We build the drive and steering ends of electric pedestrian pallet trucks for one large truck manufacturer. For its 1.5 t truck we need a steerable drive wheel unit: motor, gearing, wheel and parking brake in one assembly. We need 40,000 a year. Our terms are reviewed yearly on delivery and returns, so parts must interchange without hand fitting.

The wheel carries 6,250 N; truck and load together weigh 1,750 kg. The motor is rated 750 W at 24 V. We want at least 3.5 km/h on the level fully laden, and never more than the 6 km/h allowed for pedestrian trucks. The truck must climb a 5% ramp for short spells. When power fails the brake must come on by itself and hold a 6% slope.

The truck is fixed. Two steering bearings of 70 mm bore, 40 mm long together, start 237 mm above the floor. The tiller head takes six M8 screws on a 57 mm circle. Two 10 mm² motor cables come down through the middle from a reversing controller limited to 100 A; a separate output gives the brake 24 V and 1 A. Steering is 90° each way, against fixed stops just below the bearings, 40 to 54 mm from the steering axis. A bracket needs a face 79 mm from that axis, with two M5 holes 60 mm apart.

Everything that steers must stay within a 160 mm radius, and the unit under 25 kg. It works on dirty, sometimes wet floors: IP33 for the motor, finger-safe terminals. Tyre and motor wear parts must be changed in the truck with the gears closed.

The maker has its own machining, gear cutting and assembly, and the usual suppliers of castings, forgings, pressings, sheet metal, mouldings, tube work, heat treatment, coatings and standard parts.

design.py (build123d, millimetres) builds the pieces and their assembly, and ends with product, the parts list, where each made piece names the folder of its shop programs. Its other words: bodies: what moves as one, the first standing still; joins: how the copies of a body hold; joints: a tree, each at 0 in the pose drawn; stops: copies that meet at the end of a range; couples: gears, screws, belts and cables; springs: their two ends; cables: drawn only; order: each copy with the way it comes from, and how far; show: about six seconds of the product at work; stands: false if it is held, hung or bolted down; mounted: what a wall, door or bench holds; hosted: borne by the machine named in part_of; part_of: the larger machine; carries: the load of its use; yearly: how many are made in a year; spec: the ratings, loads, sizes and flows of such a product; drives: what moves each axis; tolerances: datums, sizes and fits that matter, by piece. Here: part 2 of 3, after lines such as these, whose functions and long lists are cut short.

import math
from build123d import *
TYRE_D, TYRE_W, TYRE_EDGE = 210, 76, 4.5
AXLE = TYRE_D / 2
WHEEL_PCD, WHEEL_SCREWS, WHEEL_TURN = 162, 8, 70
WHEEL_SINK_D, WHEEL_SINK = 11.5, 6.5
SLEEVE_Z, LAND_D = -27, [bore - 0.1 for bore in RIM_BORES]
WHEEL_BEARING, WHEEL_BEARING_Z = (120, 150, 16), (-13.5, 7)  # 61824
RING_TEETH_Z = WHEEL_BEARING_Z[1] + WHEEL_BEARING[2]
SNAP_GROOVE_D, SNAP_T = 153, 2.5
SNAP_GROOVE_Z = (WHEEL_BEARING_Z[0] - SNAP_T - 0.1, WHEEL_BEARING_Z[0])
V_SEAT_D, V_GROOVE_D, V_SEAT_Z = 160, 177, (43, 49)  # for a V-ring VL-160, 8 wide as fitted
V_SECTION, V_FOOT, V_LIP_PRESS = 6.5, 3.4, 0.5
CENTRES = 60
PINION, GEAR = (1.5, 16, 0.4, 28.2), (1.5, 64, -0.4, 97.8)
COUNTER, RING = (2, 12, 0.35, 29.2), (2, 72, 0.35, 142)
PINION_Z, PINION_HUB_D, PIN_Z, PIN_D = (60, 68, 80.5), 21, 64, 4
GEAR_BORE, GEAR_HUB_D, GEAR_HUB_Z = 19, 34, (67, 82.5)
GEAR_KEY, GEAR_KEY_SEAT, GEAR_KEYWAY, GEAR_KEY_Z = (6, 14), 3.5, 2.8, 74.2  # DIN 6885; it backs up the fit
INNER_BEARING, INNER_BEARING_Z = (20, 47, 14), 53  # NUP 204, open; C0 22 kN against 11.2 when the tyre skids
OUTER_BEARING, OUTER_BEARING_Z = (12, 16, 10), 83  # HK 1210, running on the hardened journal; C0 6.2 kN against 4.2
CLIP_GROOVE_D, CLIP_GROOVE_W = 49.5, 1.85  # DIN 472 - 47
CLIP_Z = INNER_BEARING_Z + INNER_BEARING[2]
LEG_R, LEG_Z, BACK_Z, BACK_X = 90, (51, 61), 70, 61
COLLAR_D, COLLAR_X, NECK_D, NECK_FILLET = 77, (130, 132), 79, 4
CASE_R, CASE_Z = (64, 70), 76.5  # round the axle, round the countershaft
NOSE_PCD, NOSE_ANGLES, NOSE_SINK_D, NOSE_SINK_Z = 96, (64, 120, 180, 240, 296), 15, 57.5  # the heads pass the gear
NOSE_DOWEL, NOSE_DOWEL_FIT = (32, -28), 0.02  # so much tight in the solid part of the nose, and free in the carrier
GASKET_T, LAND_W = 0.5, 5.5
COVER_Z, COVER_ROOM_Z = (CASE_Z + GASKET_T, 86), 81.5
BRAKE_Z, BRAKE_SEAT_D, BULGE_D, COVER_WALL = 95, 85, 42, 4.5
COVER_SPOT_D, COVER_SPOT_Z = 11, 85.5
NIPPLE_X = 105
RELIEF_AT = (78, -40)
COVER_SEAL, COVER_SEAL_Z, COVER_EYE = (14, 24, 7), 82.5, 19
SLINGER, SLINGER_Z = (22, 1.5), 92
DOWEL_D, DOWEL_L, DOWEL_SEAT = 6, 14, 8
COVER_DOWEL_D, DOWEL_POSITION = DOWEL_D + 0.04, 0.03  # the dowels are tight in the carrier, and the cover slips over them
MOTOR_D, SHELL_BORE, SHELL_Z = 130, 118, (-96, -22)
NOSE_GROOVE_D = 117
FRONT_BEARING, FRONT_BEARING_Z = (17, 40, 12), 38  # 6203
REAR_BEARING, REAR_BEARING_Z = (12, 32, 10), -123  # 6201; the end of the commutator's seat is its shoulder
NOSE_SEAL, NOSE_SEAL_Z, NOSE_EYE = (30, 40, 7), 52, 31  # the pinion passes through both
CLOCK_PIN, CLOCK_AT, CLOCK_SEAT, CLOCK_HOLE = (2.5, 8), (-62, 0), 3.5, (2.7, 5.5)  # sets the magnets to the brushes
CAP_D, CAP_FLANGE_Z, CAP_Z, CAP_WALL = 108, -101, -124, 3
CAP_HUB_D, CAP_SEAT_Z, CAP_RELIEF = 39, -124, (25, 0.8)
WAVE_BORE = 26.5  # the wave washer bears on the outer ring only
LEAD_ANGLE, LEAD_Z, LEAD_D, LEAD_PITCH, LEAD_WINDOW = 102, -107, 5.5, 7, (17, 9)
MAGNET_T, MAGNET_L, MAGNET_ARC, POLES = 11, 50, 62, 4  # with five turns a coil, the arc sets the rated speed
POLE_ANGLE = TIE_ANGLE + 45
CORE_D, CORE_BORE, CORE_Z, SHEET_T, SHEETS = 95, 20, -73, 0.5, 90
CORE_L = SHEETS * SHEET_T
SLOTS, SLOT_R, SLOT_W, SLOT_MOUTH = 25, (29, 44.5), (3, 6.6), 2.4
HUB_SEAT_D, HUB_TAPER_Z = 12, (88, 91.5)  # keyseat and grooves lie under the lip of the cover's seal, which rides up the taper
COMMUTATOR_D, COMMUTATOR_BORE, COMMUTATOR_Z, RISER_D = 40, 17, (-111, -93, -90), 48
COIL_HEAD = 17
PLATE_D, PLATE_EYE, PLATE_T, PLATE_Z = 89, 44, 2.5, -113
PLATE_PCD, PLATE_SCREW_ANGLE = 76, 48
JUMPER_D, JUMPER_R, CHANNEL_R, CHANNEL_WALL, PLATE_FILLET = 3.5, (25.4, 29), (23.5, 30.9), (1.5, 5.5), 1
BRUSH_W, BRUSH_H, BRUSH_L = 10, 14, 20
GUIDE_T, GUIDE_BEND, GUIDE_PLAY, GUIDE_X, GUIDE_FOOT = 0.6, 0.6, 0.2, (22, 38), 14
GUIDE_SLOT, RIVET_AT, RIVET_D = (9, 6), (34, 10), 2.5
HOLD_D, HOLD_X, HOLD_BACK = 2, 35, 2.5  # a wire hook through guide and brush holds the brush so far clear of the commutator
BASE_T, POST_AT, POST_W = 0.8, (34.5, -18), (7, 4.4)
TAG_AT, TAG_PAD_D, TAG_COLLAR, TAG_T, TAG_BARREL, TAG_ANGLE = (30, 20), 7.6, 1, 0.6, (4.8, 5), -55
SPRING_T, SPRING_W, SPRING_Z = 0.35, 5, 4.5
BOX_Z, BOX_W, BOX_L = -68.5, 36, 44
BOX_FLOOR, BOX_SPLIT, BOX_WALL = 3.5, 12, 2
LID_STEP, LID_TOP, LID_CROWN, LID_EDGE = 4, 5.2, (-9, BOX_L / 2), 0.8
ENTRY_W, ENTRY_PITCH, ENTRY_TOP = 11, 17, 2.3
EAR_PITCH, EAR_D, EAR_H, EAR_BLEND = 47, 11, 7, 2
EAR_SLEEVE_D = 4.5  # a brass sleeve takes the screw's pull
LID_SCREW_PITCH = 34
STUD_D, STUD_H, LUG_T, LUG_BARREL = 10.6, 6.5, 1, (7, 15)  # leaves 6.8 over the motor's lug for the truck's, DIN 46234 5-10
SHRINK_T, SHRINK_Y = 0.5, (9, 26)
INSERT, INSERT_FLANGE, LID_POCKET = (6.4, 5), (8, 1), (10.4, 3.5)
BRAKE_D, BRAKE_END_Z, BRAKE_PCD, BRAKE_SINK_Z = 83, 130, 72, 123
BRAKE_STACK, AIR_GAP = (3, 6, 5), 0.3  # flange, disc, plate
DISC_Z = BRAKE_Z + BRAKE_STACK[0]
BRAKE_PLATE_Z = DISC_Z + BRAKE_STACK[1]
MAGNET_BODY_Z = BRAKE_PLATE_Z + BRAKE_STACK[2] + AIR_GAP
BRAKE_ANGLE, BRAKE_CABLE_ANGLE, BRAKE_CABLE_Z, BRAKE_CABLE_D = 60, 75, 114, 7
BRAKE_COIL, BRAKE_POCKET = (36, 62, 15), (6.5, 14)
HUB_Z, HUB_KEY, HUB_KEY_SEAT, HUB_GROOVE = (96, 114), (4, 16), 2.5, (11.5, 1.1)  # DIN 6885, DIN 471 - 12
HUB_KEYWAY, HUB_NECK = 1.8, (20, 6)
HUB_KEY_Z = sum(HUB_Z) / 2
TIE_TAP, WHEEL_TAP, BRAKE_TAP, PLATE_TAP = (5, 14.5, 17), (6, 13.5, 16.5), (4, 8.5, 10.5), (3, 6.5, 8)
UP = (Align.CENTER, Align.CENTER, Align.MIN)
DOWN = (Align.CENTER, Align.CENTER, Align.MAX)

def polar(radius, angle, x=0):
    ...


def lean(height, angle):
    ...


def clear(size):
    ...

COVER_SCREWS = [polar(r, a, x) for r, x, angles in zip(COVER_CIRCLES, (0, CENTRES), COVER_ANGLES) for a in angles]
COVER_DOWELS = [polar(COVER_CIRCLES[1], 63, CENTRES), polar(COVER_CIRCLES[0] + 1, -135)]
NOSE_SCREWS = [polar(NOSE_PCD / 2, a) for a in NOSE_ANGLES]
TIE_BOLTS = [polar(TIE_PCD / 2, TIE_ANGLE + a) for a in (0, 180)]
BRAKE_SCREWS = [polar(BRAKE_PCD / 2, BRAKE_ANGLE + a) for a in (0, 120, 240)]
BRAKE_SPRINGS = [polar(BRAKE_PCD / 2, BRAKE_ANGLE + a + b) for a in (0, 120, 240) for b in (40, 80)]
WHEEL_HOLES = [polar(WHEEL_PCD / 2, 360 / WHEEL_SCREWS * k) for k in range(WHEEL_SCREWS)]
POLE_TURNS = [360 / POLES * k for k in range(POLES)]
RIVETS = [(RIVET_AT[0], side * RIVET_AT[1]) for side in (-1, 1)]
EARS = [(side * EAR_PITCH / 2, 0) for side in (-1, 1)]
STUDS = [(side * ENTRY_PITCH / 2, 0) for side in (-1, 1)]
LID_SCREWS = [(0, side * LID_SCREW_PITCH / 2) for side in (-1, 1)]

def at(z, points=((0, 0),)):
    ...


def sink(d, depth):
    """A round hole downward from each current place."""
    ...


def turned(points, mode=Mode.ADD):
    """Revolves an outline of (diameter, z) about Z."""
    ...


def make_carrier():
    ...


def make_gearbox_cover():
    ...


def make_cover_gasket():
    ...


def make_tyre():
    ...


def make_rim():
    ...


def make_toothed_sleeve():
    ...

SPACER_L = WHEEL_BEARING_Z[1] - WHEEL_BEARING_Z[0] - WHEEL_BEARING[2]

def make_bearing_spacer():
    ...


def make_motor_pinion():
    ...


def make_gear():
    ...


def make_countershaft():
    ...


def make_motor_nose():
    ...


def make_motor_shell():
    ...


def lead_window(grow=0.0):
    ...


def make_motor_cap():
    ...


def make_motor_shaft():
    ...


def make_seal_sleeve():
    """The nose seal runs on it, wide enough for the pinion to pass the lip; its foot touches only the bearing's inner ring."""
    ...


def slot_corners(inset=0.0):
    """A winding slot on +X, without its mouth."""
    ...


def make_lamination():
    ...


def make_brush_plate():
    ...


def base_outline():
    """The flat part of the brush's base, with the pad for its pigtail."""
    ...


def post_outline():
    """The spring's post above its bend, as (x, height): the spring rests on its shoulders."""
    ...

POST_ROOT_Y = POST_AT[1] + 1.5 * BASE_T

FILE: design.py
def make_brush_base():
    """The brush slides on it, and it carries the spring and the pigtail's screw."""
    with BuildPart() as base:
        extrude(base_outline(), amount=BASE_T)
        # arm, bend and post
        with BuildSketch(Plane.YZ.offset(POST_AT[0] - POST_W[0] / 2)):
            with Locations((POST_ROOT_Y, 2 * BASE_T)):
                Circle(2 * BASE_T)
                Circle(BASE_T, mode=Mode.SUBTRACT)
                Rectangle(3 * BASE_T, 3 * BASE_T, align=Align.MAX, mode=Mode.INTERSECT)
            with Locations((POST_ROOT_Y, 0)):
                Rectangle(-POST_ROOT_Y, BASE_T, align=Align.MIN)
        extrude(amount=POST_W[0])
        with BuildSketch(Plane.XZ.offset(-POST_AT[1])):
            Polygon(*post_outline(), align=None)
        extrude(amount=BASE_T / 2, both=True)
        # drawn and tapped collar, rivet holes
        with at(0, [TAG_AT]):
            Cylinder((3 + BASE_T) / 2, TAG_COLLAR, align=DOWN)
        with at(BASE_T, [TAG_AT]):
            sink(3, BASE_T + TAG_COLLAR)
        with at(BASE_T, RIVETS):
            sink(RIVET_D + 0.1, BASE_T)
    return base.part


GUIDE_HALF, GUIDE_H = (BRUSH_W + GUIDE_PLAY) / 2, BRUSH_H + GUIDE_PLAY + GUIDE_BEND / 2


def make_brush_guide():
    with BuildPart() as guide:
        with BuildSketch(Plane.YZ.offset(GUIDE_X[0])) as section:
            wall, top = GUIDE_HALF + GUIDE_T, GUIDE_H + GUIDE_T
            half = [(GUIDE_HALF, GUIDE_H), (GUIDE_HALF, 0), (GUIDE_FOOT, 0), (GUIDE_FOOT, GUIDE_T), (wall, GUIDE_T), (wall, top)]
            Polygon(*half, *[(-y, z) for y, z in half[::-1]], align=None)
            for y, z, radius in ((GUIDE_HALF, GUIDE_H, 0), (wall, GUIDE_T, 0), (GUIDE_HALF, 0, GUIDE_T), (wall, top, GUIDE_T)):
                fillet(section.vertices().filter_by(lambda v: math.hypot(abs(v.X) - y, v.Y - z) < 0.01), GUIDE_BEND + radius)
        extrude(amount=GUIDE_X[1] - GUIDE_X[0])
        with at(GUIDE_T, RIVETS):
            sink(RIVET_D + 0.1, GUIDE_T)
        with at(GUIDE_H + GUIDE_T, [(HOLD_X, 0)]):
            sink(HOLD_D, GUIDE_T)
        # the spring's tail follows the wearing brush along this slot
        with BuildSketch(Plane.XZ):
            with Locations((GUIDE_X[1], SPRING_Z + SPRING_W / 2)):
                RectangleRounded(2 * GUIDE_SLOT[0], GUIDE_SLOT[1], 1)
        extrude(amount=GUIDE_FOOT, mode=Mode.SUBTRACT)
    return guide.part


# ---------------------------------------------------------------- terminal housing

def box_plan(z, grow=0.0):
    with BuildSketch(Plane.XY.offset(z)) as plan:
        RectangleRounded(BOX_W + 2 * grow, BOX_L + 2 * grow, max(1.5 + grow, 0.6))
    return plan.sketch


def channels(z, far):
    """The two cable channels, from the floor or roof at z out through the split toward far."""
    spread = lean(abs(far - z), 1.5)
    with BuildPart() as ways:
        with BuildSketch(Plane.XZ) as section:
            for x, _ in STUDS:
                Polygon((x - ENTRY_W / 2, z), (x + ENTRY_W / 2, z), (x + ENTRY_W / 2 + spread, far), (x - ENTRY_W / 2 - spread, far), align=None)
            fillet(section.vertices().group_by(Axis.Y)[-(far < z)], 1.5)
        extrude(amount=2 * BOX_L, both=True)
    return ways.part


def saddle():
    with BuildPart() as shell:
        with Locations((0, 0, -MOTOR_D / 2)):
            Cylinder(MOTOR_D / 2, 3 * EAR_PITCH, rotation=(0, 90, 0))
    return shell.part


def make_terminal_base():
    ways, shell, low = channels(BOX_FLOOR, BOX_SPLIT + 1), saddle(), -6
    with BuildPart() as base:
        extrude(box_plan(low, lean(BOX_SPLIT - low, 1)), amount=BOX_SPLIT - low, taper=1)
        with BuildSketch(Plane.XY.offset(low)) as ears:
            SlotCenterToCenter(EAR_PITCH, EAR_D + 0.4)
            Rectangle(BOX_W + 0.4, 2 * EAR_D)
            fillet(ears.vertices().filter_by(lambda v: abs(v.X) < EAR_PITCH / 2 - 1 and abs(v.Y) < EAR_D - 1), EAR_BLEND)
        extrude(amount=EAR_H - low, taper=1)
        add(ways, mode=Mode.SUBTRACT)
        # cored from below and in the divider
        extrude(box_plan(low, -BOX_WALL), amount=BOX_FLOOR - BOX_WALL - low, taper=1, mode=Mode.SUBTRACT)
        with BuildSketch(Plane.XY.offset(BOX_SPLIT)):
            SlotOverall(LID_SCREW_PITCH - 7, 2.2, rotation=90)
        extrude(amount=BOX_FLOOR - BOX_SPLIT, taper=1, mode=Mode.SUBTRACT)
        with BuildSketch(Plane.XY.offset(low)):
            with Locations(*[(x * (BOX_W + 1) / 2 / abs(x), 0) for x, _ in EARS]):
                Rectangle(2.5, EAR_D - 2 * BOX_WALL)
        extrude(amount=EAR_H - BOX_WALL - low, taper=1, mode=Mode.SUBTRACT)
        # bosses of the brass inserts
        with at(-1, STUDS):
            Cone(STUD_D / 2 - 0.1, STUD_D / 2, BOX_FLOOR, align=UP)
        boss = STUD_H - INSERT_FLANGE[1]
        with at(BOX_FLOOR - 1, STUDS):
            Cone(STUD_D / 2, STUD_D / 2 - 0.1, boss - BOX_FLOOR + 1, align=UP)
        with at(boss, STUDS):
            Cone(INSERT[0] / 2 - 0.04, INSERT[0] / 2 + 0.02, INSERT[1] - INSERT_FLANGE[1] + 0.5, align=DOWN, mode=Mode.SUBTRACT)
        with at(EAR_H, EARS):
            Cone(EAR_SLEEVE_D / 2 - 0.05, EAR_SLEEVE_D / 2 + 0.02, EAR_H + 0.5, align=DOWN, mode=Mode.SUBTRACT)
        with at(BOX_SPLIT, LID_SCREWS):
            Cone(1.09, 1.18, 8, align=DOWN, mode=Mode.SUBTRACT)
        add(shell, mode=Mode.SUBTRACT)
    return base.part


LID_SEAT = 2.6


def make_terminal_lid():
    ways = channels(ENTRY_TOP, -1)
    with BuildPart() as lid:
        extrude(box_plan(0), amount=LID_TOP, taper=1)
        with BuildSketch(Plane.YZ):
            Polygon((LID_CROWN[0] + 1, LID_TOP + 0.5), (-BOX_L, LID_TOP + 0.5), (-BOX_L, LID_STEP), (LID_CROWN[0], LID_STEP), align=None)
        extrude(amount=BOX_W, both=True, mode=Mode.SUBTRACT)
        fillet(lid.faces().filter_by(Axis.Z).sort_by(Axis.Z)[1].edges().filter_by(lambda e: e.center().Y < LID_CROWN[0] - 0.1)
               + lid.faces().sort_by(Axis.Z)[-1].edges().filter_by(lambda e: e.center().Y > LID_CROWN[0] + 1.1), LID_EDGE)
        add(ways, mode=Mode.SUBTRACT)
        with BuildSketch():  # cores of the divider and the sides
            SlotOverall(LID_SCREW_PITCH - 9, 2.2, rotation=90)
            with GridLocations((BOX_W + ENTRY_PITCH + ENTRY_W) / 2, 0, 2, 1):
                SlotOverall(BOX_L - 2 * BOX_WALL, 1.4, rotation=90)
        extrude(amount=ENTRY_TOP, taper=1, mode=Mode.SUBTRACT)
        with at(0, STUDS):  # room for the screw heads with the truck's lugs under them
            Cone(LID_POCKET[0] / 2 + 0.1, LID_POCKET[0] / 2, LID_POCKET[1], align=UP, mode=Mode.SUBTRACT)
        with at(LID_TOP, LID_SCREWS):
            Cone(3, 3.1, LID_TOP - LID_SEAT, align=DOWN, mode=Mode.SUBTRACT)
            sink(3.1, LID_TOP)
    return lid.part


# ---------------------------------------------------------------- bought parts

def ring(bore, outside, width):
    with BuildPart() as part:
        Cylinder(outside / 2, width, align=UP)
        Cylinder(bore / 2, width, align=UP, mode=Mode.SUBTRACT)
    return part.part


def cap_screw(size, length):
    """ISO 4762."""
    head, key = {4: (7, 3), 5: (8.5, 4), 6: (10, 5), 8: (13, 6)}[size]
    tip = min(0.6, 0.12 * size)
    with BuildPart() as screw:
        turned([(0, -length), (size - 2 * tip, -length), (size, tip - length), (size, 0), (head, 0), (head, 0.9 * size), (head - 0.17 * size, size), (0, size)])
        with BuildSketch(Plane.XY.offset(size)):
            RegularPolygon(key / 2, 6, major_radius=False)
        extrude(amount=-0.55 * size, mode=Mode.SUBTRACT)
    return screw.part


def pan_screw(size, length, head, high, point=0.0):
    """ISO 7045, or a tapping screw if it has a point."""
    tip = (0.2 * size, point - length) if point else (0.76 * size, 0.12 * size - length)
    with BuildPart() as screw:
        with BuildSketch(Plane.XZ):
            with BuildLine():
                side = Polyline((0.29 * head, high), (0, high), (0, -length), (tip[0] / 2, -length), (size / 2, tip[1]), (size / 2, 0), (head / 2, 0), (head / 2, 0.45 * high))
                RadiusArc(side @ 0, side @ 1, 0.8 * high)
            make_face()
        revolve(axis=Axis.Z)
        with BuildSketch(Plane.XY.offset(high)):
            Rectangle(0.52 * head, 0.13 * head)
            Rectangle(0.13 * head, 0.52 * head)
        extrude(amount=-0.6 * high, mode=Mode.SUBTRACT)
    return screw.part


def bearing_rings(size, seals=0.4):
    """The inner ring with its deep groove, and the outer ring with the seals and the balls, drawn as the ring that they sweep."""
    bore, outside, width = size
    between, pitch, ball = bore + 0.32 * (outside - bore), (bore + outside) / 2, 0.3 * (outside - bore)
    with BuildPart() as inner:
        add(ring(bore, between, width))
        with at(width / 2):
            Torus(pitch / 2, ball / 2 + 0.02, mode=Mode.SUBTRACT)
    with BuildPart() as outer:
        land = outside - 0.3 * (outside - bore)
        turned([(between + 0.2, seals), (land, seals), (land, 0), (outside - 0.6, 0), (outside, 0.3), (outside, width - 0.3), (outside - 0.6, width),
                (land, width), (land, width - seals), (between + 0.2, width - seals)])
        with at(width / 2):
            Torus(pitch / 2, ball / 2 - 0.01)
    return inner.part, outer.part


def roller_rings(size, race=26.5, roller=(7.5, 9), count=10):
    """The inner ring with its ribs, and the outer ring with the rollers; grease passes between them."""
    bore, outside, width = size
    rib, track = (width - roller[1]) / 2, race + 2 * roller[0]
    with BuildPart() as inner:
        turned([(bore, 0), (race + 3.2, 0), (race + 3.2, rib - 0.02), (race - 0.04, rib - 0.02), (race - 0.04, width - rib + 0.02),
                (race + 3.2, width - rib + 0.02), (race + 3.2, width), (bore, width)])
    with BuildPart() as outer:
        turned([(track - 2.7, 0), (outside - 0.6, 0), (outside, 0.3), (outside, width - 0.3), (outside - 0.6, width), (track - 2.7, width),
                (track - 2.7, width - rib), (track - 0.2, width - rib), (track - 0.2, rib), (track - 2.7, rib)])
        with at(rib):
            with PolarLocations((race + roller[0]) / 2, count):
                Cylinder(roller[0] / 2, roller[1], align=UP)
    return inner.part, outer.part


def make_v_ring():
    """As fitted, stretched by a tenth on its seat; the lip leans outward, so that dirt presses it shut and spent grease can pass."""
    (floor, heel), bore, face = V_SEAT_Z, V_SEAT_D - 0.4, LEG_Z[0]
    outside = V_SEAT_D + 2 * V_SECTION
    with BuildPart() as seal:
        turned([(bore, floor), (outside - 2, floor), (outside, floor + V_FOOT), (V_SEAT_D + 3, floor + V_FOOT + 0.6), (outside + 0.6, face - 0.3),
                (outside, face + V_LIP_PRESS), (bore, heel)])
    return seal.part


def lip_seal(size):
    """DIN 3760, with its open side up; the lip presses 0.15 on the shaft."""
    shaft, outside, width = size
    with BuildPart() as seal:
        turned([(shaft + 1.5, 0), (outside, 0), (outside, width), (outside - 3, width), (outside - 3, 1.5), (shaft + 3.5, 1.5), (shaft + 3.5, width - 1),
                (shaft + 1, width - 1), (shaft - 0.3, width - 2.5), (shaft + 1.5, 2)])
    return seal.part


def circlip(groove, width, lug, thick, gap, inside=False):
    """DIN 471 or, inside a bore, DIN 472, with its lugs on +X."""
    way = -1 if inside else 1
    with BuildPart() as clip:
        with BuildSketch():
            radii = groove / 2, groove / 2 + way * width
            Circle(max(radii))
            Circle(min(radii), mode=Mode.SUBTRACT)
            middle = groove / 2 + way * 0.55 * lug
            with Locations(*[polar(middle, side * math.degrees((gap + lug) / 2 / middle)) for side in (-1, 1)]):
                Circle(0.45 * lug)
                Circle(0.2 * lug, mode=Mode.SUBTRACT)
            with Locations((groove / 2, 0)):
                Rectangle(groove, gap, mode=Mode.SUBTRACT)
        extrude(amount=thick)
    return clip.part


def parallel_key(key):
    """DIN 6885 A, lying along Z with its underside on x = 0."""
    with BuildPart() as part:
        with BuildSketch(Plane.YZ):
            SlotOverall(key[1], key[0], rotation=90)
        extrude(amount=key[0])
    return part.part


def make_dowel():
    with BuildPart() as dowel:
        Cylinder(DOWEL_D / 2, DOWEL_L, align=UP)
        chamfer(dowel.edges().filter_by(GeomType.CIRCLE), 0.6)
    return dowel.part


def make_insert():
    """The lugs are clamped on its flange, not on the plastic."""
    with BuildPart() as insert:
        Cylinder(INSERT[0] / 2, INSERT[1], align=DOWN)
        Cylinder(INSERT_FLANGE[0] / 2, INSERT_FLANGE[1], align=DOWN)
        sink(5, INSERT[1])
    return insert.part


def make_rivet():
    """A tubular rivet, its end rolled over: the shank doesn't swell in the phenolic."""
    grip, head, wall = PLATE_T + BASE_T + GUIDE_T, 1.6 * RIVET_D, 0.3
    with BuildPart() as rivet:
        with BuildSketch(Plane.XZ) as section:
            Polygon((RIVET_D / 2 - wall, wall), (head / 2, wall), (head / 2, 0), (RIVET_D / 2, 0), (RIVET_D / 2, -grip), (head / 2, -grip),
                    (head / 2, -grip - wall), (RIVET_D / 2 - wall, -grip - wall), align=None)
            fillet(section.vertices().group_by(Axis.X)[0], wall)
        revolve(axis=Axis.Z)
    return rivet.part


def make_grease_nipple():
    with BuildPart() as nipple:
        turned([(0, -4), (6, -4), (6, 3), (4.8, 5), (4.8, 7.5), (6.5, 8.6), (6.5, 9.6), (4, 12), (0, 12)])
        with BuildSketch():
            RegularPolygon(3.5, 6, major_radius=False)
        extrude(amount=3.5)
        with at(12):
            sink(1.8, 16)
    return nipple.part


def make_relief_valve():
    with BuildPart() as valve:
        turned([(0, -4), (6, -4), (6, 0), (6.5, 0), (6.5, 5.5), (4.5, 6.5), (0, 6.5)])
        with BuildSketch():
            RegularPolygon(4, 6, major_radius=False)
        extrude(amount=4)
        with at(3):
            sink(2.5, 7)
    return valve.part


def arc_band(bore, outside, length, arc):
    """Part of a tube, centred on +X."""
    with BuildPart() as band:
        with BuildSketch(Plane.XZ.rotated((0, 0, -arc / 2))):
            with Locations((bore / 2, 0)):
                Rectangle((outside - bore) / 2, length, align=Align.MIN)
        revolve(axis=Axis.Z, revolution_arc=arc)
    return band.part


def make_winding():
    """The coil sides in their lined slots, both coil heads, and the wire ends that run to the risers."""
    inner, outer = 2 * SLOT_R[0] - 4, 2 * SLOT_R[1]
    with BuildPart() as winding:
        with BuildSketch():
            with PolarLocations(0, SLOTS):
                Polygon(*slot_corners(0.3), align=None)
        extrude(amount=CORE_L + 1)
        with BuildSketch():
            with PolarLocations(0, SLOTS):
                Polygon(*slot_corners(0.3), align=None)
        extrude(amount=-1)
        with BuildSketch(Plane.XZ) as heads:
            for foot, way in ((-1, -1), (CORE_L + 1, 1)):
                Polygon((inner / 2, foot), (outer / 2, foot), (outer / 2 - 3, foot + way * (COIL_HEAD - 3)), (inner / 2 - 5, foot + way * (COIL_HEAD - 3)), align=None)
            fillet(heads.vertices().filter_by(lambda v: v.Y < -2 or v.Y > CORE_L + 2), 5)
        revolve(axis=Axis.Z)
        with PolarLocations(RISER_D / 2 + 2, SLOTS):
            with at(COMMUTATOR_Z[2] - CORE_Z):
                Box(10, 2.4, 5, align=UP)
    return winding.part


def make_commutator():
    start, riser, end = COMMUTATOR_Z
    with BuildPart() as commutator:
        turned([(COMMUTATOR_BORE, start), (COMMUTATOR_D - 2, start), (COMMUTATOR_D, start + 1), (COMMUTATOR_D, riser),
                (RISER_D, riser), (RISER_D, end), (COMMUTATOR_BORE, end)])
        with at(start):
            with PolarLocations(COMMUTATOR_D / 2 - 1, SLOTS, start_angle=180 / SLOTS):
                Box(10, 0.6, end - start, align=(Align.MIN, Align.CENTER, Align.MIN), mode=Mode.SUBTRACT)
    return commutator.part


BRUSH_BACK = COMMUTATOR_D / 2 + BRUSH_L


def make_brush():
    with BuildPart() as brush:
        Box(BRUSH_BACK, BRUSH_W, BRUSH_H, align=(Align.MIN, Align.CENTER, Align.MIN))
        Cylinder(COMMUTATOR_D / 2, BRUSH_H, align=UP, mode=Mode.SUBTRACT)
        with at(BRUSH_H, [(HOLD_X - HOLD_BACK, 0)]):
            sink(HOLD_D, 2.5)
    return brush.part


def make_brush_spring():
    """A spiral of strip: its inner end is a hook that clasps the flat post, and its tail presses 0.2 into the brush's back."""
    bump = 2
    tail = BRUSH_BACK - POST_AT[0] + SPRING_T / 2 - 0.2 + 2 * bump * (1 - math.cos(math.radians(50)))
    hook, edge = (BASE_T + SPRING_T) / 2 - 0.025, POST_W[1] / 2
    with BuildPart() as spring:
        with BuildSketch():
            with BuildLine():
                strip = Line((edge - 0.6, hook), (-edge, hook))
                strip = JernArc(strip @ 1, strip % 1, hook, 180)
                strip = Line(strip @ 1, (edge - 0.2, -hook))
                strip = JernArc(strip @ 1, strip % 1, 1.4, 90)
                for across in (-3.8, 4.5, -5.2, tail):
                    strip = JernArc(strip @ 1, strip % 1, abs(across - (strip @ 1).X) / 2, 180)
                strip = Line(strip @ 1, (tail, -POST_AT[1] - 3))
                for angle in (50, -100):
                    strip = JernArc(strip @ 1, strip % 1, bump, angle)
            trace(line_width=SPRING_T)
        extrude(amount=SPRING_W)
    return spring.part


def make_pigtail_tag():
    """A ring tag for M3, its barrel bent upright on +X."""
    reach, high = TAG_BARREL
    with BuildPart() as tag:
        with BuildSketch():
            Circle(3)
            Rectangle(reach, 3, align=(Align.MIN, Align.CENTER))
            Circle(1.6, mode=Mode.SUBTRACT)
        extrude(amount=TAG_T)
        with at(0, [(reach, 0)]):
            Cylinder(1.5, high, align=UP)
    return tag.part


def make_grommet():
    """Its neck is squeezed in the cap's window, its inner lip snaps behind the wall, and its holes are drawn as the leads stretch them."""
    with BuildPart() as grommet:
        with BuildSketch(Plane.YZ.offset(CAP_D / 2 - 3)):
            with Locations((0, LEAD_Z)):
                RectangleRounded(LEAD_WINDOW[0] + 4, LEAD_WINDOW[1] + 2.5, 1)
        extrude(amount=5)
        Cylinder(CAP_D / 2, -2 * CAP_Z, mode=Mode.SUBTRACT)
        extrude(lead_window(0.25), amount=7.5, taper=-2)
        extrude(lead_window(0.9), amount=1.3)
        with Locations(*[Plane((CAP_D / 2 + 2, side * LEAD_PITCH / 2, LEAD_Z), z_dir=(1, 0, 0)) for side in (-1, 1)]):
            sink(LEAD_D, 10)
    return grommet.part


def make_ring_lug():
    """For M5 and 6 mm2; its barrel points to +Y."""
    with BuildPart() as lug:
        with BuildSketch():
            Circle(4.75)
            Rectangle(5.5, 8, align=(Align.CENTER, Align.MIN))
            Circle(2.65, mode=Mode.SUBTRACT)
        extrude(amount=LUG_T)
        with Locations(Plane((0, LUG_BARREL[0], LUG_T), z_dir=(0, 1, 0))):
            Cylinder(3.2, LUG_BARREL[1] - LUG_BARREL[0], align=UP)
        with Locations(Plane((0, LUG_BARREL[1], LUG_T), z_dir=(0, 1, 0))):
            sink(LEAD_D, LUG_BARREL[1] - LUG_BARREL[0] - 2)
    return lug.part


def make_lead_sleeve():
    """Shrunk over the lug's barrel and the lead."""
    (start, end), step, barrel = SHRINK_Y, LUG_BARREL[1], 6.36
    with BuildPart() as sleeve:
        turned([(barrel, start), (barrel + 2 * SHRINK_T, start), (barrel + 2 * SHRINK_T, step + 0.5), (LEAD_D + 2 * SHRINK_T, step + 2),
                (LEAD_D + 2 * SHRINK_T, end), (LEAD_D, end), (LEAD_D, step + 1.5), (barrel, step)])
    return sleeve.part


def splines(grow):
    with BuildSketch() as outline:
        Circle(11 + grow)
        with PolarLocations(11, 10):
            Rectangle(3 + 2 * grow, 3 + 2 * grow)
    return outline.sketch


def make_brake_hub():
    length = HUB_Z[1] - HUB_Z[0]
    with BuildPart() as hub:
        extrude(splines(0), amount=length - HUB_NECK[1])
        Cylinder(HUB_NECK[0] / 2, length, align=UP)
        Cylinder(HUB_SEAT_D / 2, length, align=UP, mode=Mode.SUBTRACT)
        Box(HUB_SEAT_D / 2 + HUB_KEYWAY, HUB_KEY[0], length, align=(Align.MIN, Align.CENTER, Align.MIN), mode=Mode.SUBTRACT)
    return hub.part


def make_brake_disc():
    thick = BRAKE_STACK[1]
    with BuildPart() as disc:
        turned([(0, 1), (40, 1), (40, 0), (60, 0), (60, thick), (40, thick), (40, thick - 1), (0, thick - 1)])
        extrude(splines(0.04), amount=thick, mode=Mode.SUBTRACT)
    return disc.part


def brake_plate(outside, eye, thick, hole):
    with BuildPart() as plate:
        Cylinder(outside / 2, thick, align=UP)
        with at(thick):
            sink(eye, thick)
        with at(thick, BRAKE_SCREWS):
            sink(hole, thick)
    return plate.part


def make_brake_body():
    with BuildPart() as body:
        turned([(26, MAGNET_BODY_Z), (BRAKE_D, MAGNET_BODY_Z), (BRAKE_D, BRAKE_END_Z - 1), (BRAKE_D - 2, BRAKE_END_Z), (28, BRAKE_END_Z), (26, BRAKE_END_Z - 1)])
        turned([(d, MAGNET_BODY_Z + z) for d, z in ((BRAKE_COIL[0], 0), (BRAKE_COIL[1], 0), BRAKE_COIL[1:], BRAKE_COIL[::2])], Mode.SUBTRACT)
        with at(BRAKE_END_Z, BRAKE_SCREWS):
            sink(7.8, BRAKE_END_Z - BRAKE_SINK_Z)
            sink(clear(BRAKE_TAP[0]), BRAKE_END_Z - MAGNET_BODY_Z)
        with at(MAGNET_BODY_Z + BRAKE_POCKET[1], BRAKE_SPRINGS):
            sink(*BRAKE_POCKET)
        with Locations(Plane((*polar(BRAKE_D / 2, BRAKE_CABLE_ANGLE), BRAKE_CABLE_Z), z_dir=(*polar(1, BRAKE_CABLE_ANGLE), 0))):
            sink(BRAKE_CABLE_D + 0.2, 12)
    return body.part


def make_brake_plug():
    """A sealed two-way plug, lying along X with its wires at x = 0."""
    with BuildPart() as plug:
        with BuildSketch(Plane.YZ):
            SlotOverall(15, 9)
        extrude(amount=14)
        with BuildSketch(Plane.YZ.offset(14)):
            SlotOverall(20, 14)
        extrude(amount=28)
        with BuildSketch(Plane.YZ.offset(42)):
            SlotOverall(16.5, 10.5)
        extrude(amount=-18, mode=Mode.SUBTRACT)
        with Locations((22, 0, 8)):
            Box(20, 7, 3)
        with Locations(*[Plane((24, y, 0), z_dir=(1, 0, 0)) for y in (-3, 3)]):
            Box(0.8, 1.5, 9, align=UP)
    return plug.part


# ---------------------------------------------------------------- places

AXLE_FRAME = Location(Plane((0, 0, AXLE), x_dir=(0, 0, 1), z_dir=(0, 1, 0)))
ROTOR_TURN = 180 / PINION[1]
BOX_FRAME = AXLE_FRAME * Location(Plane((0, MOTOR_D / 2, BOX_Z), x_dir=(0, 0, -1), z_dir=(0, 1, 0)))
PLUG_FRAME = Location((-62, 172, 7), (0, 0, 110))
FLIP = Rot(X=180)


def axle(z=0, turn=0, spot=(0, 0)):
    return AXLE_FRAME * Rot(Z=turn) * Pos(*spot, z)


def counter(z=0, x=0):
    return axle(z, 0, (CENTRES + x, 0))


def brushes(z, spot=(0, 0)):
    return [axle(PLATE_Z + PLATE_T + z, POLE_ANGLE + a, spot) for a in POLE_TURNS]


def names(piece, count):
    return [f"{piece}-{k + 1}" for k in range(count)]


def point(place, spot=(0, 0, 0)):
    return [round(v, 2) for v in (place * Pos(*spot)).position]


def through(place, *stations, body="carrier"):
    """Points and headings of a cable, given in the frame of place."""
    start = Vector(point(place))
    return [[body, point(place, spot), [round(v, 2) for v in Vector(point(place, heading)) - start]] for spot, heading in stations]


SPRING_WASHER_T, SMALL_WASHER_T, SMALL_SPRING_WASHER_T = 1.2, 0.5, 0.8
STUD_WASHER_Z = STUD_H + LUG_T
TIE_HEAD_Z = CAP_FLANGE_Z - 1 - SPRING_WASHER_T

if __name__ == "__main__":
    wheel_inner, wheel_outer = bearing_rings(WHEEL_BEARING)
    front_inner, front_outer = bearing_rings(FRONT_BEARING)
    rear_inner, rear_outer = bearing_rings(REAR_BEARING)
    fixed_inner, fixed_outer = roller_rings(INNER_BEARING)
    lamination, guide, rivet, brush, brush_spring = make_lamination(), make_brush_guide(), make_rivet(), make_brush(), make_brush_spring()
    brush_base, tag, lead_sleeve = make_brush_base(), make_pigtail_tag(), make_lead_sleeve()
    tag_screw, tag_washer = pan_screw(3, 6, 5.6, 2.4), ring(3.1, 6.2, SMALL_SPRING_WASHER_T)
    ear_sleeve, ear_washer = ring(3.2, EAR_SLEEVE_D, EAR_H), ring(3.2, 7, SMALL_WASHER_T)
    magnet, dowel, lug = arc_band(SHELL_BORE - 2 * MAGNET_T, SHELL_BORE - 0.1, MAGNET_L, MAGNET_ARC), make_dowel(), make_ring_lug()
    cover_screw, wheel_screw, nose_screw, tie_bolt, brake_screw = cap_screw(6, 20), cap_screw(6, 16), cap_screw(8, 20), cap_screw(5, 90), cap_screw(4, 35)
    plate_screw, ear_screw, stud_screw = pan_screw(3, 8, 5.6, 2.4), pan_screw(3, 12, 5.6, 2.4), pan_screw(5, 8, 9.5, 3.7)
    lid_screw = pan_screw(2.9, 9.5, 5.5, 2.4, 2.3)
    washer, spring_washer, insert, hub_clip = ring(5.3, 10, 1), ring(5.1, 9.2, SPRING_WASHER_T), make_insert(), circlip(HUB_GROOVE[0], 1.8, 3.3, 1, 1.5)
    brake_spacer, brake_spring = ring(4.3, 7, MAGNET_BODY_Z - DISC_Z), ring(3.8, 6, BRAKE_POCKET[1] + AIR_GAP)

    assembly = Compound(children=[
        axle() * make_carrier(),  # Carrier-1
        axle(CASE_Z) * make_cover_gasket(),  # Cover gasket-1
        axle() * make_gearbox_cover(),  # Gearbox cover-1
        *[axle(CASE_Z - DOWEL_SEAT, 0, p) * dowel for p in COVER_DOWELS],  # Dowel
        axle(LEG_Z[0] - DOWEL_SEAT, 0, NOSE_DOWEL) * dowel,  # Dowel-3
        *[axle(COVER_SPOT_Z, 0, p) * cover_screw for p in COVER_SCREWS],  # Cover screw
        axle(COVER_SEAL_Z + COVER_SEAL[2]) * FLIP * lip_seal(COVER_SEAL),  # Cover seal-1
        axle(COVER_Z[1], 0, (NIPPLE_X, 0)) * make_grease_nipple(),  # Grease nipple-1
        axle(COVER_Z[1], 0, RELIEF_AT) * make_relief_valve(),  # Relief valve-1
        axle() * make_motor_nose(),  # Motor nose-1
        *[axle(NOSE_SINK_Z, 0, p) * nose_screw for p in NOSE_SCREWS],  # Nose screw
        axle(NOSE_SEAL_Z) * lip_seal(NOSE_SEAL),  # Nose seal-1
        axle(SHELL_Z[1] + CLOCK_SEAT - CLOCK_PIN[1], 0, CLOCK_AT) * ring(CLOCK_PIN[0] - 1, *CLOCK_PIN),  # Clocking pin-1
        axle() * make_motor_shell(),  # Motor shell-1
        *[axle(CORE_Z + (CORE_L - MAGNET_L) / 2, POLE_ANGLE + a) * magnet for a in POLE_TURNS],  # Magnet
        axle(0, LEAD_ANGLE) * make_motor_cap(),  # Motor cap-1
        axle(0, LEAD_ANGLE) * make_grommet(),  # Lead grommet-1
        *[axle(CAP_FLANGE_Z - 1, 0, p) * washer for p in TIE_BOLTS],  # Tie washer
        *[axle(TIE_HEAD_Z, 0, p) * spring_washer for p in TIE_BOLTS],  # Tie spring washer
        *[axle(TIE_HEAD_Z, 0, p) * FLIP * tie_bolt for p in TIE_BOLTS],  # Tie bolt

        axle(CAP_SEAT_Z) * ring(WAVE_BORE, REAR_BEARING[1] - 0.5, REAR_BEARING_Z - CAP_SEAT_Z),  # Wave washer-1
        axle(PLATE_Z, POLE_ANGLE) * make_brush_plate(),  # Brush plate-1
        *[place * plate_screw for place in brushes(0, polar(PLATE_PCD / 2, PLATE_SCREW_ANGLE))],  # Plate screw
        *[place * brush_base for place in brushes(0)],  # Brush base
        *[place * guide for place in brushes(BASE_T)],  # Brush guide
        *[place * Pos(*p) * rivet for place in brushes(BASE_T + GUIDE_T) for p in RIVETS],  # Guide rivet
        *[place * brush for place in brushes(BASE_T)],  # Brush
        *[place * brush_spring for place in brushes(BASE_T + SPRING_Z, POST_AT)],  # Brush spring
        *[place * Rot(Z=TAG_ANGLE) * tag for place in brushes(BASE_T, TAG_AT)],  # Pigtail tag
        *[place * tag_washer for place in brushes(BASE_T + TAG_T, TAG_AT)],  # Pigtail spring washer
        *[place * tag_screw for place in brushes(BASE_T + TAG_T + SMALL_SPRING_WASHER_T, TAG_AT)],  # Pigtail screw
        axle(0, ROTOR_TURN) * make_motor_shaft(),  # Motor shaft-1
        *[axle(CORE_Z + CORE_L - (k + 1) * SHEET_T, ROTOR_TURN) * lamination for k in range(SHEETS)],  # Lamination
        axle(CORE_Z, ROTOR_TURN) * make_winding(),  # Winding-1
        axle(0, ROTOR_TURN) * make_commutator(),  # Commutator-1
        axle(FRONT_BEARING_Z) * front_inner,  # Front bearing inner-1
        axle(FRONT_BEARING_Z) * front_outer,  # Front bearing outer-1
        axle() * make_seal_sleeve(),  # Seal sleeve-1
        axle(REAR_BEARING_Z) * rear_inner,  # Rear bearing inner-1
        axle(REAR_BEARING_Z) * rear_outer,  # Rear bearing outer-1
        axle(0, ROTOR_TURN) * make_motor_pinion(),  # Motor pinion-1
        axle(PIN_Z, ROTOR_TURN, (-10, 0)) * Rot(Y=90) * ring(PIN_D - 1.6, PIN_D, 20),  # Spring pin-1
        counter() * make_countershaft(),  # Countershaft-1
        counter() * make_gear(),  # Gear-1
        counter(GEAR_KEY_Z, GEAR_BORE / 2 - GEAR_KEY_SEAT) * parallel_key(GEAR_KEY),  # Gear key-1
        counter(INNER_BEARING_Z) * fixed_inner,  # Fixed bearing inner-1
        counter(INNER_BEARING_Z) * fixed_outer,  # Fixed bearing outer-1
        counter(CLIP_Z) * circlip(CLIP_GROOVE_D, 4.4, 6.4, 1.75, 6, inside=True),  # Bore circlip-1
        counter(OUTER_BEARING_Z) * ring(OUTER_BEARING[0] + 0.02, *OUTER_BEARING[1:]),  # Needle bearing-1
        axle(0, WHEEL_TURN) * make_toothed_sleeve(),  # Toothed sleeve-1
        *[axle(z) * wheel_inner for z in WHEEL_BEARING_Z],  # Wheel bearing inner
        *[axle(z) * wheel_outer for z in WHEEL_BEARING_Z],  # Wheel bearing outer
        axle(WHEEL_BEARING_Z[1] - SPACER_L) * make_bearing_spacer(),  # Bearing spacer-1
        axle(SNAP_GROOVE_Z[1] - SNAP_T) * arc_band(SNAP_GROOVE_D - 10, SNAP_GROOVE_D, SNAP_T, 350),  # Snap ring-1
        axle(RING_TEETH_Z) * arc_band(NOSE_GROOVE_D, NOSE_GROOVE_D + 10, SNAP_T, 355),  # Nose circlip-1
        axle(SLEEVE_Z) * lip_seal((MOTOR_D, WHEEL_BEARING[1], 10)),  # Wheel seal-1
        axle() * make_v_ring(),  # Face seal-1
        axle(0, WHEEL_TURN) * make_rim(),  # Rim-1
        axle(0, WHEEL_TURN) * make_tyre(),  # Tyre-1
        *[axle(WHEEL_SINK - TYRE_W / 2, WHEEL_TURN, p) * FLIP * wheel_screw for p in WHEEL_HOLES],  # Wheel screw
        axle(SLINGER_Z) * ring(HUB_SEAT_D - 0.4, *SLINGER),  # Slinger-1
        axle(HUB_KEY_Z, ROTOR_TURN, (HUB_SEAT_D / 2 - HUB_KEY_SEAT, 0)) * parallel_key(HUB_KEY),  # Hub key-1
        *[axle(z, ROTOR_TURN) * hub_clip for z in (HUB_Z[0] - 1, HUB_Z[1])],  # Hub circlip
        axle(HUB_Z[0], ROTOR_TURN) * make_brake_hub(),  # Brake hub-1
        axle(BRAKE_Z) * brake_plate(BRAKE_D, 36, BRAKE_STACK[0], clear(BRAKE_TAP[0])),  # Brake flange-1
        axle(DISC_Z, ROTOR_TURN) * make_brake_disc(),  # Brake disc-1
        axle(BRAKE_PLATE_Z) * brake_plate(BRAKE_D - 1, 31, BRAKE_STACK[2], 7.1),  # Brake plate-1
        *[axle(DISC_Z, 0, p) * brake_spacer for p in BRAKE_SCREWS],  # Brake spacer
        *[axle(MAGNET_BODY_Z - AIR_GAP, 0, p) * brake_spring for p in BRAKE_SPRINGS],  # Brake spring
        axle() * make_brake_body(),  # Brake body-1
        axle(MAGNET_BODY_Z + 0.5) * ring(*BRAKE_COIL[:2], BRAKE_COIL[2] - 0.5),  # Brake coil-1
        axle(BRAKE_Z) * ring(BRAKE_D, BRAKE_SEAT_D + 0.4, MAGNET_BODY_Z + 0.7 - BRAKE_Z),  # Brake dust band-1
        *[axle(BRAKE_SINK_Z, 0, p) * brake_screw for p in BRAKE_SCREWS],  # Brake screw
        PLUG_FRAME * make_brake_plug(),  # Brake plug-1
        BOX_FRAME * make_terminal_base(),  # Terminal base-1
        BOX_FRAME * Pos(Z=BOX_SPLIT) * make_terminal_lid(),  # Terminal lid-1
        *[BOX_FRAME * Pos(*p, STUD_H) * insert for p in STUDS],  # Terminal insert
        *[BOX_FRAME * Pos(*p, STUD_H) * lug for p in STUDS],  # Ring lug
        *[BOX_FRAME * Pos(*p, STUD_H + LUG_T) * Rot(X=-90) * lead_sleeve for p in STUDS],  # Lead sleeve
        *[BOX_FRAME * Pos(*p, STUD_WASHER_Z) * washer for p in STUDS],  # Terminal washer
        *[BOX_FRAME * Pos(*p, STUD_WASHER_Z + 1) * spring_washer for p in STUDS],  # Terminal spring washer
        *[BOX_FRAME * Pos(*p, STUD_WASHER_Z + 1 + SPRING_WASHER_T) * stud_screw for p in STUDS],  # Terminal screw
        *[BOX_FRAME * Pos(*p) * ear_sleeve for p in EARS],  # Ear sleeve
        *[BOX_FRAME * Pos(*p, EAR_H) * ear_washer for p in EARS],  # Ear washer
        *[BOX_FRAME * Pos(*p, EAR_H + SMALL_WASHER_T) * ear_screw for p in EARS],  # Ear screw
        *[BOX_FRAME * Pos(*p, BOX_SPLIT + LID_SEAT) * lid_screw for p in LID_SCREWS],  # Lid screw
    ])


def made(folder, material, finish):
    return {"folder": folder, "material": material, "finish": finish}


def bought(name, finish=None, material=None, grams=None, **more):
    given = {"bought": name, "finish": finish, "material": material, "grams": grams, **more}
    return {key: value for key, value in given.items() if value is not None}


def put(copies, way=None, travel=40, **more):
    step = {"put": [copies] if isinstance(copies, str) else copies, **more}
    return {**step, "from": way, "travel": travel} if way else step


def bearing(name, k=1):
    return [f"{name} bearing inner-{k}", f"{name} bearing outer-{k}"]


def outward(turn):
    y, x = polar(1, turn)
    return [round(x, 4), 0, round(y, 4)]


def motor_lead(side, loop, *inside):
    """From a ring lug down out of the housing, round a loop, and through the grommet to a brush guide."""
    x, high, hole = side * ENTRY_PITCH / 2, STUD_H + LUG_T, -side * LEAD_PITCH / 2
    return [*through(BOX_FRAME, ((x, LUG_BARREL[0] + 2, high), (0, 1, 0)), ((x, SHRINK_Y[1], high), (0, 1, 0)), *loop),
            *through(axle(0, LEAD_ANGLE), ((CAP_D / 2 + 2, hole, LEAD_Z), (-1, -0.2, 0)), ((CAP_D / 2 - 6, hole, LEAD_Z), (-1, 0, 0))), *inside]


def jumper(radius, first):
    """From the foot of one guide down through a window, along the channel behind the next, and up to the foot of the opposite one."""
    foot, high, low = math.degrees(math.asin((GUIDE_FOOT - 2) / radius)), BASE_T + GUIDE_T + 1, -PLATE_T - JUMPER_D / 2 - 0.3
    stations = [(foot, high, -0.1), (45, -PLATE_T / 2, -0.7), (66, low, 0), (90, low, 0), (114, low, 0), (135, -PLATE_T / 2, 0.7), (180 - foot, high, 0.1)]
    return [through(brushes(z)[first] * Rot(Z=turn), ((radius, 0, 0), (0, 1, rise)))[0] for turn, z, rise in stations]


def pigtail(place):
    """From the brush's back, in a loop that lets it wear 9 mm, down into its tag."""
    high, (x, y) = BASE_T + BRUSH_H - 2, polar(TAG_BARREL[0], TAG_ANGLE, TAG_AT[0])
    return through(place, ((BRUSH_BACK, 2, high), (1, 0, 0)), ((BRUSH_BACK + 5.5, 7, high), (0, 1, 0)), ((BRUSH_BACK - 1, 13, high), (-1, 0.3, -0.1)),
                   ((x, TAG_AT[1] + y, BASE_T + TAG_BARREL[1]), (0, 0, -1)))


def doweled(joint, bore, seat, holes, dowels=COVER_DOWELS):
    """Dowel holes, placed from the joint face, the bore on the axle and the countershaft's seat, which are all cut in one set-up; each is given by its station."""
    return {"datums": [[LAND_W / 2 - CASE_R[0], 0, joint], [0, 0, bore], [CENTRES, 0, seat]],
            "features": [{"at": [round(x, 2), round(y, 2), holes], "size": "H7", "position": DOWEL_POSITION} for x, y in dowels]}


BRAKE_SIDE, MOTOR_SIDE, PAD_SIDE, ABOVE, BELOW = [0, 1, 0], [0, -1, 0], [1, 0, 0], [0, 0, 1], [0, 0, -1]
BRAKE = "spring-applied disc brake, size 06, 6 N m, 24 V DC 20 W"
BRAKE_PARTS = ["Brake flange-1", "Brake disc-1", "Brake plate-1", "Brake body-1", "Brake coil-1", "Brake dust band-1", *names("Brake spacer", 3), *names("Brake spring", 6)]
LAMINATIONS = names("Lamination", SHEETS)
CARRIER_COPIES = [
    "Carrier-1", "Cover gasket-1", "Gearbox cover-1", *names("Dowel", 3), *names("Cover screw", 8), "Cover seal-1", "Grease nipple-1", "Relief valve-1",
    "Motor nose-1", *names("Nose screw", 5), "Nose seal-1", "Clocking pin-1", "Motor shell-1", *names("Magnet", POLES), "Motor cap-1", "Lead grommet-1",
    *names("Tie washer", 2), *names("Tie spring washer", 2), *names("Tie bolt", 2), "Wave washer-1", "Brush plate-1", *names("Plate screw", POLES),
    *names("Brush base", POLES), *names("Brush guide", POLES), *names("Guide rivet", 2 * POLES), *names("Brush", POLES), *names("Brush spring", POLES),
    *names("Pigtail tag", POLES), *names("Pigtail spring washer", POLES), *names("Pigtail screw", POLES),
    "Front bearing outer-1", "Rear bearing outer-1", "Fixed bearing outer-1", "Needle bearing-1", "Bore circlip-1",
    *names("Wheel bearing inner", 2), "Nose circlip-1", "Brake flange-1", "Brake body-1", "Brake coil-1", "Brake dust band-1",
    *names("Brake spacer", 3), *names("Brake spring", 6), *names("Brake screw", 3), "Terminal base-1", "Terminal lid-1", *names("Terminal insert", 2),
    *names("Ring lug", 2), *names("Lead sleeve", 2), *names("Terminal washer", 2), *names("Terminal spring washer", 2), *names("Terminal screw", 2),
    *names("Ear sleeve", 2), *names("Ear washer", 2), *names("Ear screw", 2), *names("Lid screw", 2)]

product = {
    "name": "Pallet truck drive wheel unit, 24 V 750 W",
    "yearly": 40000,
    "part_of": "electric pallet truck",
    "stands": False,
    "mounted": ["Carrier-1"],  # not bolted down, but hung by its spigot in the truck's steering bearings
    "pieces": {
        "Carrier": made("carrier", "ductile iron", "black paint"),
        "Cover gasket": made("cover_gasket", "card", "grey card"),  # oil-proof fibre gasket sheet
        "Gearbox cover": made("gearbox_cover", "aluminium A380", "black paint"),
        "Motor nose": made("motor_nose", "ductile iron", "ductile iron"),
        "Motor shell": made("motor_shell", "mild steel S235", "black paint"),
        "Motor cap": made("motor_cap", "aluminium A380", "black paint"),
        "Brush plate": made("brush_plate", "bakelite", "brown plastic"),  # glass-filled phenolic, good for 180 C
        "Brush base": made("brush_base", "brass C260", "brass"),
        "Brush guide": made("brush_guide", "brass C260", "brass"),
        "Motor shaft": made("motor_shaft", "alloy steel 42CrMo4", "steel"),
        "Lamination": made("lamination", "electrical steel M400-50A", "steel"),
        "Motor pinion": made("motor_pinion", "case-hardening steel 16MnCr5", "steel"),
        "Seal sleeve": made("seal_sleeve", "case-hardening steel 16MnCr5", "steel"),
        "Countershaft": made("countershaft", "case-hardening steel 16MnCr5", "steel"),
        "Gear": made("gear", "case-hardening steel 16MnCr5", "steel"),
        "Toothed sleeve": made("toothed_sleeve", "steel C45", "blackened steel"),
        "Bearing spacer": made("bearing_spacer", "mild steel S235", "steel"),
        "Rim": made("rim", "ductile iron", "black paint"),
        "Tyre": made("tyre", "rubber", "#e9a81c rubber"),  # poured two-part polyurethane of 92 Shore A, which the shop lists under rubber
        "Terminal base": made("terminal_base", "PBT-GF30 V0", "#f7cd12 plastic"),
        "Terminal lid": made("terminal_lid", "PBT-GF30 V0", "#f7cd12 plastic"),
        "Dowel": bought("ISO2338 6x14"),
        "Cover screw": bought("ISO4762 M6x20", "zinc steel"),
        "Wheel screw": bought("ISO4762 M6x16", "zinc steel"),
        "Nose screw": bought("ISO4762 M8x20"),
        "Tie bolt": bought("ISO4762 M5x90", "zinc steel"),
        "Brake screw": bought("ISO4762 M4x35", "zinc steel"),
        "Plate screw": bought("ISO7045 M3x8"),
        "Ear screw": bought("ISO7045 M3x12", "zinc steel"),
        "Pigtail screw": bought("ISO7045 M3x6"),
        "Terminal screw": bought("ISO7045 M5x8"),
        "Lid screw": bought("TAPPING 2.9x9.5", "zinc steel"),
        "Tie washer": bought("ISO7089 M5", "zinc steel"),
        "Terminal washer": bought("ISO7089 M5"),
        "Ear washer": bought("ISO7089 M3", "zinc steel"),
        "Ear sleeve": bought("spacer sleeve 3.2x4.5x7", "brass", "brass", 0.5),
        "Pigtail spring washer": bought("spring washer DIN 127 - 3", "zinc steel", "spring steel", 0.1),
        "Tie spring washer": bought("spring washer DIN 127 - 5", "zinc steel", "spring steel", 0.4),
        "Terminal insert": bought("flanged, knurled heat-set insert M5x5", "brass", "brass", 0.8,
                                  threads=[{"male": False, "d": 5, "pitch": 0.8, "from": [0, 0, 0], "to": [0, 0, -INSERT[1]]}]),
        "Terminal spring washer": bought("spring washer DIN 127 - 5", "zinc steel", "spring steel", 0.4),
        "Guide rivet": bought("tubular rivet DIN 7340 A 2.5x0.3x5.5", "brass", "brass", 0.1, set=True),
        "Spring pin": bought("spring pin ISO 8752 4x20", "blackened steel", "spring steel", 1.3),
        "Clocking pin": bought("spring pin ISO 8752 2.5x8", "blackened steel", "spring steel", 0.2),
        "Gear key": bought("parallel key DIN 6885 A 6x6x14", "steel", "steel C45", 3.6),
        "Hub key": bought("parallel key DIN 6885 A 4x4x16", "steel", "steel C45", 1.9),
        "Wave washer": bought("wave washer for a 32 mm bearing, 1 fitted, 2.5 free", "blackened steel", "spring steel", 0.7, flexible=True),
        "Bore circlip": bought("circlip DIN 472 47x1.75", "blackened steel", "spring steel", 7, flexible=True),
        "Nose circlip": bought("retaining clip, snap ring SW 120 for a shaft", "blackened steel", "spring steel", 37, flexible=True),
        "Hub circlip": bought("circlip DIN 471 12x1", "blackened steel", "spring steel", 0.5, flexible=True),
        "Snap ring": bought("retaining clip, snap ring SB 150 for a bore", "blackened steel", "spring steel", 44, flexible=True),
        "Front bearing inner": bought("ball bearing 6203-2RS C3 17x40x12", "steel", "bearing steel 100Cr6", 18),
        "Front bearing outer": bought("ball bearing 6203-2RS C3 17x40x12", "steel", "bearing steel 100Cr6", 47),
        "Rear bearing inner": bought("ball bearing 6201-2RS C3 12x32x10", "steel", "bearing steel 100Cr6", 10),
        "Rear bearing outer": bought("ball bearing 6201-2RS C3 12x32x10", "steel", "bearing steel 100Cr6", 27),
        "Fixed bearing inner": bought("cylindrical roller bearing NUP 204 E 20x47x14", "steel", "bearing steel 100Cr6", 34),
        "Fixed bearing outer": bought("cylindrical roller bearing NUP 204 E 20x47x14", "steel", "bearing steel 100Cr6", 84),
        "Needle bearing": bought("drawn-cup needle bearing HK 1210 12x16x10", "steel", "bearing steel 100Cr6", 4.6),
        "Wheel bearing inner": bought("ball bearing 61824-2RS 120x150x16", "steel", "bearing steel 100Cr6", 190),
        "Wheel bearing outer": bought("ball bearing 61824-2RS 120x150x16", "steel", "bearing steel 100Cr6", 320),
        "Cover seal": bought("shaft seal DIN 3760 14x24x7", "black rubber", "rubber NBR", 4),
        "Nose seal": bought("shaft seal DIN 3760 30x40x7", "black rubber", "rubber NBR", 8),
        "Wheel seal": bought("shaft seal DIN 3760 130x150x10", "black rubber", "rubber NBR", 70),
        "Face seal": bought("V-ring seal VL-160, bore 144 and 10.5 wide free, 8 wide fitted", "black rubber", "rubber NBR", 19),
        "Slinger": bought("rubber slinger ring 22x1.5 for a 12 mm shaft", "black rubber", "rubber NBR", 0.5),
        "Relief valve": bought("grease relief valve M6, opens at 0.2 bar", "zinc steel", "steel", 2,
                               threads=[{"male": True, "d": 6, "pitch": 1, "from": [0, 0, 0], "to": [0, 0, -4]}]),
        "Grease nipple": bought("grease nipple DIN 71412 A M6", "brass", "brass", 3,
                                threads=[{"male": True, "d": 6, "pitch": 1, "from": [0, 0, 0], "to": [0, 0, -4]}]),
        "Magnet": bought("ferrite arc magnet Y30, 118x96x50, 62 degrees", "dark grey ceramic", "ferrite", 155),
        "Winding": bought("enamelled copper wire 2 x 1.25 mm, class F, wave wound in lined slots, 24 V 41 A", "copper", "copper", 730),
        "Commutator": bought("moulded commutator with a steel bush, 25 bars, 40x17x21", "copper", "copper", 120),
        "Brush": bought("copper-graphite brush 10x14x20 with pigtail", "dark grey graphite", "graphite", 11),
        "Pigtail tag": bought("ring terminal M3, bent upright, crimped on the brush's pigtail", "tin", "copper", 0.4),
        "Brush spring": bought("spiral brush spring, strip 5x0.35, 4.5 N", "steel", "stainless spring steel 301", 1.3, flexible=True),
        "Lead grommet": bought("two-hole cable grommet for a 17 x 9 slot, holes 4.8 free", "black rubber", "rubber EPDM", 1.3),
        "Ring lug": bought("ring terminal M5 for 6 mm2", "tin", "copper", 1.4),
        "Lead sleeve": bought("heat-shrink sleeve 9.5/4.8 x 17", "black plastic", "LDPE", 0.2, flexible=True),
        "Brake hub": bought("splined hub for a size 06 disc, bore 12", "steel", "steel C45", 38),
        "Brake flange": bought(BRAKE, "zinc steel", "steel", 100),
        "Brake disc": bought(BRAKE, "dark brown lining", "friction lining", 30),
        "Brake plate": bought(BRAKE, "zinc steel", "steel", 175),
        "Brake spacer": bought(BRAKE, "zinc steel", "steel", 2),
        "Brake spring": bought(BRAKE, "steel", "spring steel", 1),
        "Brake body": bought(BRAKE, "zinc steel", "steel", 515),
        "Brake coil": bought(BRAKE, "copper", "copper", 160),
        "Brake dust band": bought(BRAKE, "black rubber", "rubber NBR", 6),
        "Brake plug": bought("sealed two-way plug, 1.5 series, 14 A", "black plastic", "PA6", 7),
    },
    "bodies": {
        "truck": ["Brake plug-1"],
        "carrier": CARRIER_COPIES,
        "wheel": ["Toothed sleeve-1", "Rim-1", "Tyre-1", *names("Wheel screw", WHEEL_SCREWS), *names("Wheel bearing outer", 2), "Bearing spacer-1", "Snap ring-1",
                  "Wheel seal-1", "Face seal-1"],
        "countershaft": ["Countershaft-1", "Gear-1", "Gear key-1", "Fixed bearing inner-1"],
        "armature": ["Motor shaft-1", "Seal sleeve-1", *LAMINATIONS, "Winding-1", "Commutator-1", "Front bearing inner-1", "Rear bearing inner-1", "Motor pinion-1",
                     "Spring pin-1", "Slinger-1", "Hub key-1", *names("Hub circlip", 2), "Brake hub-1", "Brake disc-1"],
        "brake plate": ["Brake plate-1"],
    },
    "joins": [
        *[[sheet, "Motor shaft-1", "press"] for sheet in LAMINATIONS],
        *[[copy, "Motor shaft-1", "press"] for copy in ("Commutator-1", "Front bearing inner-1", "Rear bearing inner-1", "Seal sleeve-1", "Spring pin-1", "Slinger-1")],
        ["Winding-1", "Commutator-1", "weld"],  # the winding is also trickled with resin in its slots
        *[[copy, "Motor shell-1", "glue"] for copy in names("Magnet", POLES)],
        *[[copy, "Countershaft-1", "press"] for copy in ("Fixed bearing inner-1", "Gear-1")], ["Needle bearing-1", "Gearbox cover-1", "press"],
        *[[copy, "Toothed sleeve-1", "press"] for copy in (*names("Wheel bearing outer", 2), "Wheel seal-1", "Face seal-1")],
        # Dowels (m6), spring pins and the shaft seals' cases are sold oversize, and drawn as fitted
        *[[copy, "Carrier-1", "press"] for copy in names("Dowel", 2)],
        *[[copy, "Motor nose-1", "press"] for copy in ("Dowel-3", "Clocking pin-1", "Nose seal-1")], ["Cover seal-1", "Gearbox cover-1", "press"],
        ["Lead grommet-1", "Motor cap-1", "snap"], ["Tyre-1", "Rim-1", "overmould"],
        ["Snap ring-1", "Toothed sleeve-1", "snap"], ["Nose circlip-1", "Motor nose-1", "snap"], ["Bore circlip-1", "Carrier-1", "snap"],
        *[[copy, "Motor shaft-1", "snap"] for copy in names("Hub circlip", 2)],
        *[[copy, "Terminal base-1", "press"] for copy in names("Terminal insert", 2)],  # melted in hot, and held by their knurls
        *[[copy, "Terminal base-1", "press"] for copy in names("Ear sleeve", 2)],
        *[[copy, lug, "press"] for copy, lug in zip(names("Lead sleeve", 2), names("Ring lug", 2))],
        *[[copy, base, "press"] for copy, base in zip(names("Brush spring", POLES), names("Brush base", POLES))],  # its hook clasps the post
        # Cover, nose, wheel, brake and plate screws are set with thread locker, which is not listed as a join
    ],
    "joints": [
        {"name": "steering", "type": "hinge", "on": "truck", "moves": "carrier", "at": [0, 0, AXLE + COLLAR_X[1]], "axis": ABOVE, "range": [-90, 90],
         "hosted": True},
        {"name": "wheel", "type": "hinge", "on": "carrier", "moves": "wheel", "at": point(axle()), "axis": BRAKE_SIDE},
        {"name": "countershaft", "type": "hinge", "on": "carrier", "moves": "countershaft", "at": point(counter(CLIP_Z)), "axis": BRAKE_SIDE},
        {"name": "armature", "type": "hinge", "on": "carrier", "moves": "armature", "at": point(axle(CORE_Z)), "axis": BRAKE_SIDE},
        {"name": "brake release", "type": "slide", "on": "carrier", "moves": "brake plate", "at": point(axle(BRAKE_PLATE_Z)), "axis": BRAKE_SIDE, "range": [0, AIR_GAP]},
    ],
    "stops": [{"joint": "brake release", "at": 0, "between": ["Brake plate-1", "Brake disc-1"]},
              {"joint": "brake release", "at": AIR_GAP, "between": ["Brake plate-1", "Brake body-1"]}],
    "couples": [{"follows": "countershaft", "drive": "wheel", "ratio": RING[1] / COUNTER[1], "between": ["Countershaft-1", "Toothed sleeve-1"]},
                {"follows": "armature", "drive": "countershaft", "ratio": -GEAR[1] / PINION[1], "between": ["Motor pinion-1", "Gear-1"]}],
    "springs": [{"copy": copy, "from": ["brake plate", point(axle(MAGNET_BODY_Z - AIR_GAP, 0, p))], "to": ["carrier", point(axle(MAGNET_BODY_Z + BRAKE_POCKET[1], 0, p))]}
                for copy, p in zip(names("Brake spring", 6), BRAKE_SPRINGS)],
    # 2.7 N m at 41 A and 6.5 N m at the controller's 100 A, through 24:1 at 90%; 2650 rpm is 4.4 km/h
    "drives": [{"joint": "wheel", "by": ["Motor shell-1", "Winding-1"], "rated": 58, "peak": 140, "speed": 662, "brake": True}],
    # Supply: the truck's 24 V battery, behind its 60 A fuse and its emergency switch, which cuts both rails.
    # Traction rail: the truck's four-quadrant controller, 24 V, 41 A rated and 100 A for seconds, at the two M5 terminals;
    #   red lead, 6 mm2, to brush guide 1 and by a jumper to 3; black lead, 6 mm2, to guide 2 and by a jumper to 4; a pigtail to each brush.
    #   The jumpers are 4 mm2 in PTFE, for 21 A rated and 50 A peak. Leads are crimped in the lugs; leads and jumpers are welded to the guides;
    #   the pigtails are screwed to the bases, so that brushes can be changed. The truck's own two cables are not part of the unit.
    # Brake rail: the controller's brake output, 24 V, 0.83 A, through the plug and 2 x 0.75 mm2 to the coil; without it the springs brake.
    "cables": [
        {"d": LEAD_D, "finish": "#c0283c plastic", "through": motor_lead(1, [((21, 38, 6.5), (1, 0, -0.15)), ((33.5, 24, 2.5), (0.45, -1, -0.55))],
            *through(brushes(0)[0], ((33, GUIDE_HALF + GUIDE_T, 7.5), (-0.8, -0.6, 0.1))))},
        {"d": LEAD_D, "finish": "black plastic", "through": motor_lead(-1, [((9, 41, 0.5), (1, 0, -0.3)), ((33, 32, -4), (0.75, -0.65, -0.1))],
            *through(axle(0, LEAD_ANGLE), ((34, 18, -96.3), (-0.55, 0.8, 0.2))), *through(brushes(0)[1], ((30, -GUIDE_HALF - GUIDE_T, 13.5), (0.2, 1, -0.1))))},
        *[{"d": JUMPER_D, "finish": "black plastic", "through": jumper(radius, first)} for first, radius in enumerate(JUMPER_R)],
        *[{"d": 2, "finish": "copper", "through": pigtail(place)} for place in brushes(0)],
        {"d": BRAKE_CABLE_D, "finish": "black rubber", "through": [
            *through(axle(BRAKE_CABLE_Z, BRAKE_CABLE_ANGLE), ((BRAKE_COIL[1] / 2, 0, 0), (1, 0, 0)), ((BRAKE_D / 2, 0, 0), (1, 0, 0))),
            *through(Location(), ((66, 115, 141), (0.4, 0, 0.9)), ((74, 115, 183), (0, 0, 1)), ((50, 115, 210), (-1, 0, 0)), ((12, 117, 194), (-0.72, 0.05, -0.69)),
                     ((-38, 121, 144), (-0.62, 0.05, -0.78)), ((-56, 126, 70), (0, 0.1, -1))),
            *through(PLUG_FRAME, ((-12, 0, 0), (1, 0, 0)), ((0, 0, 0), (1, 0, 0)), body="truck")]},
    ],
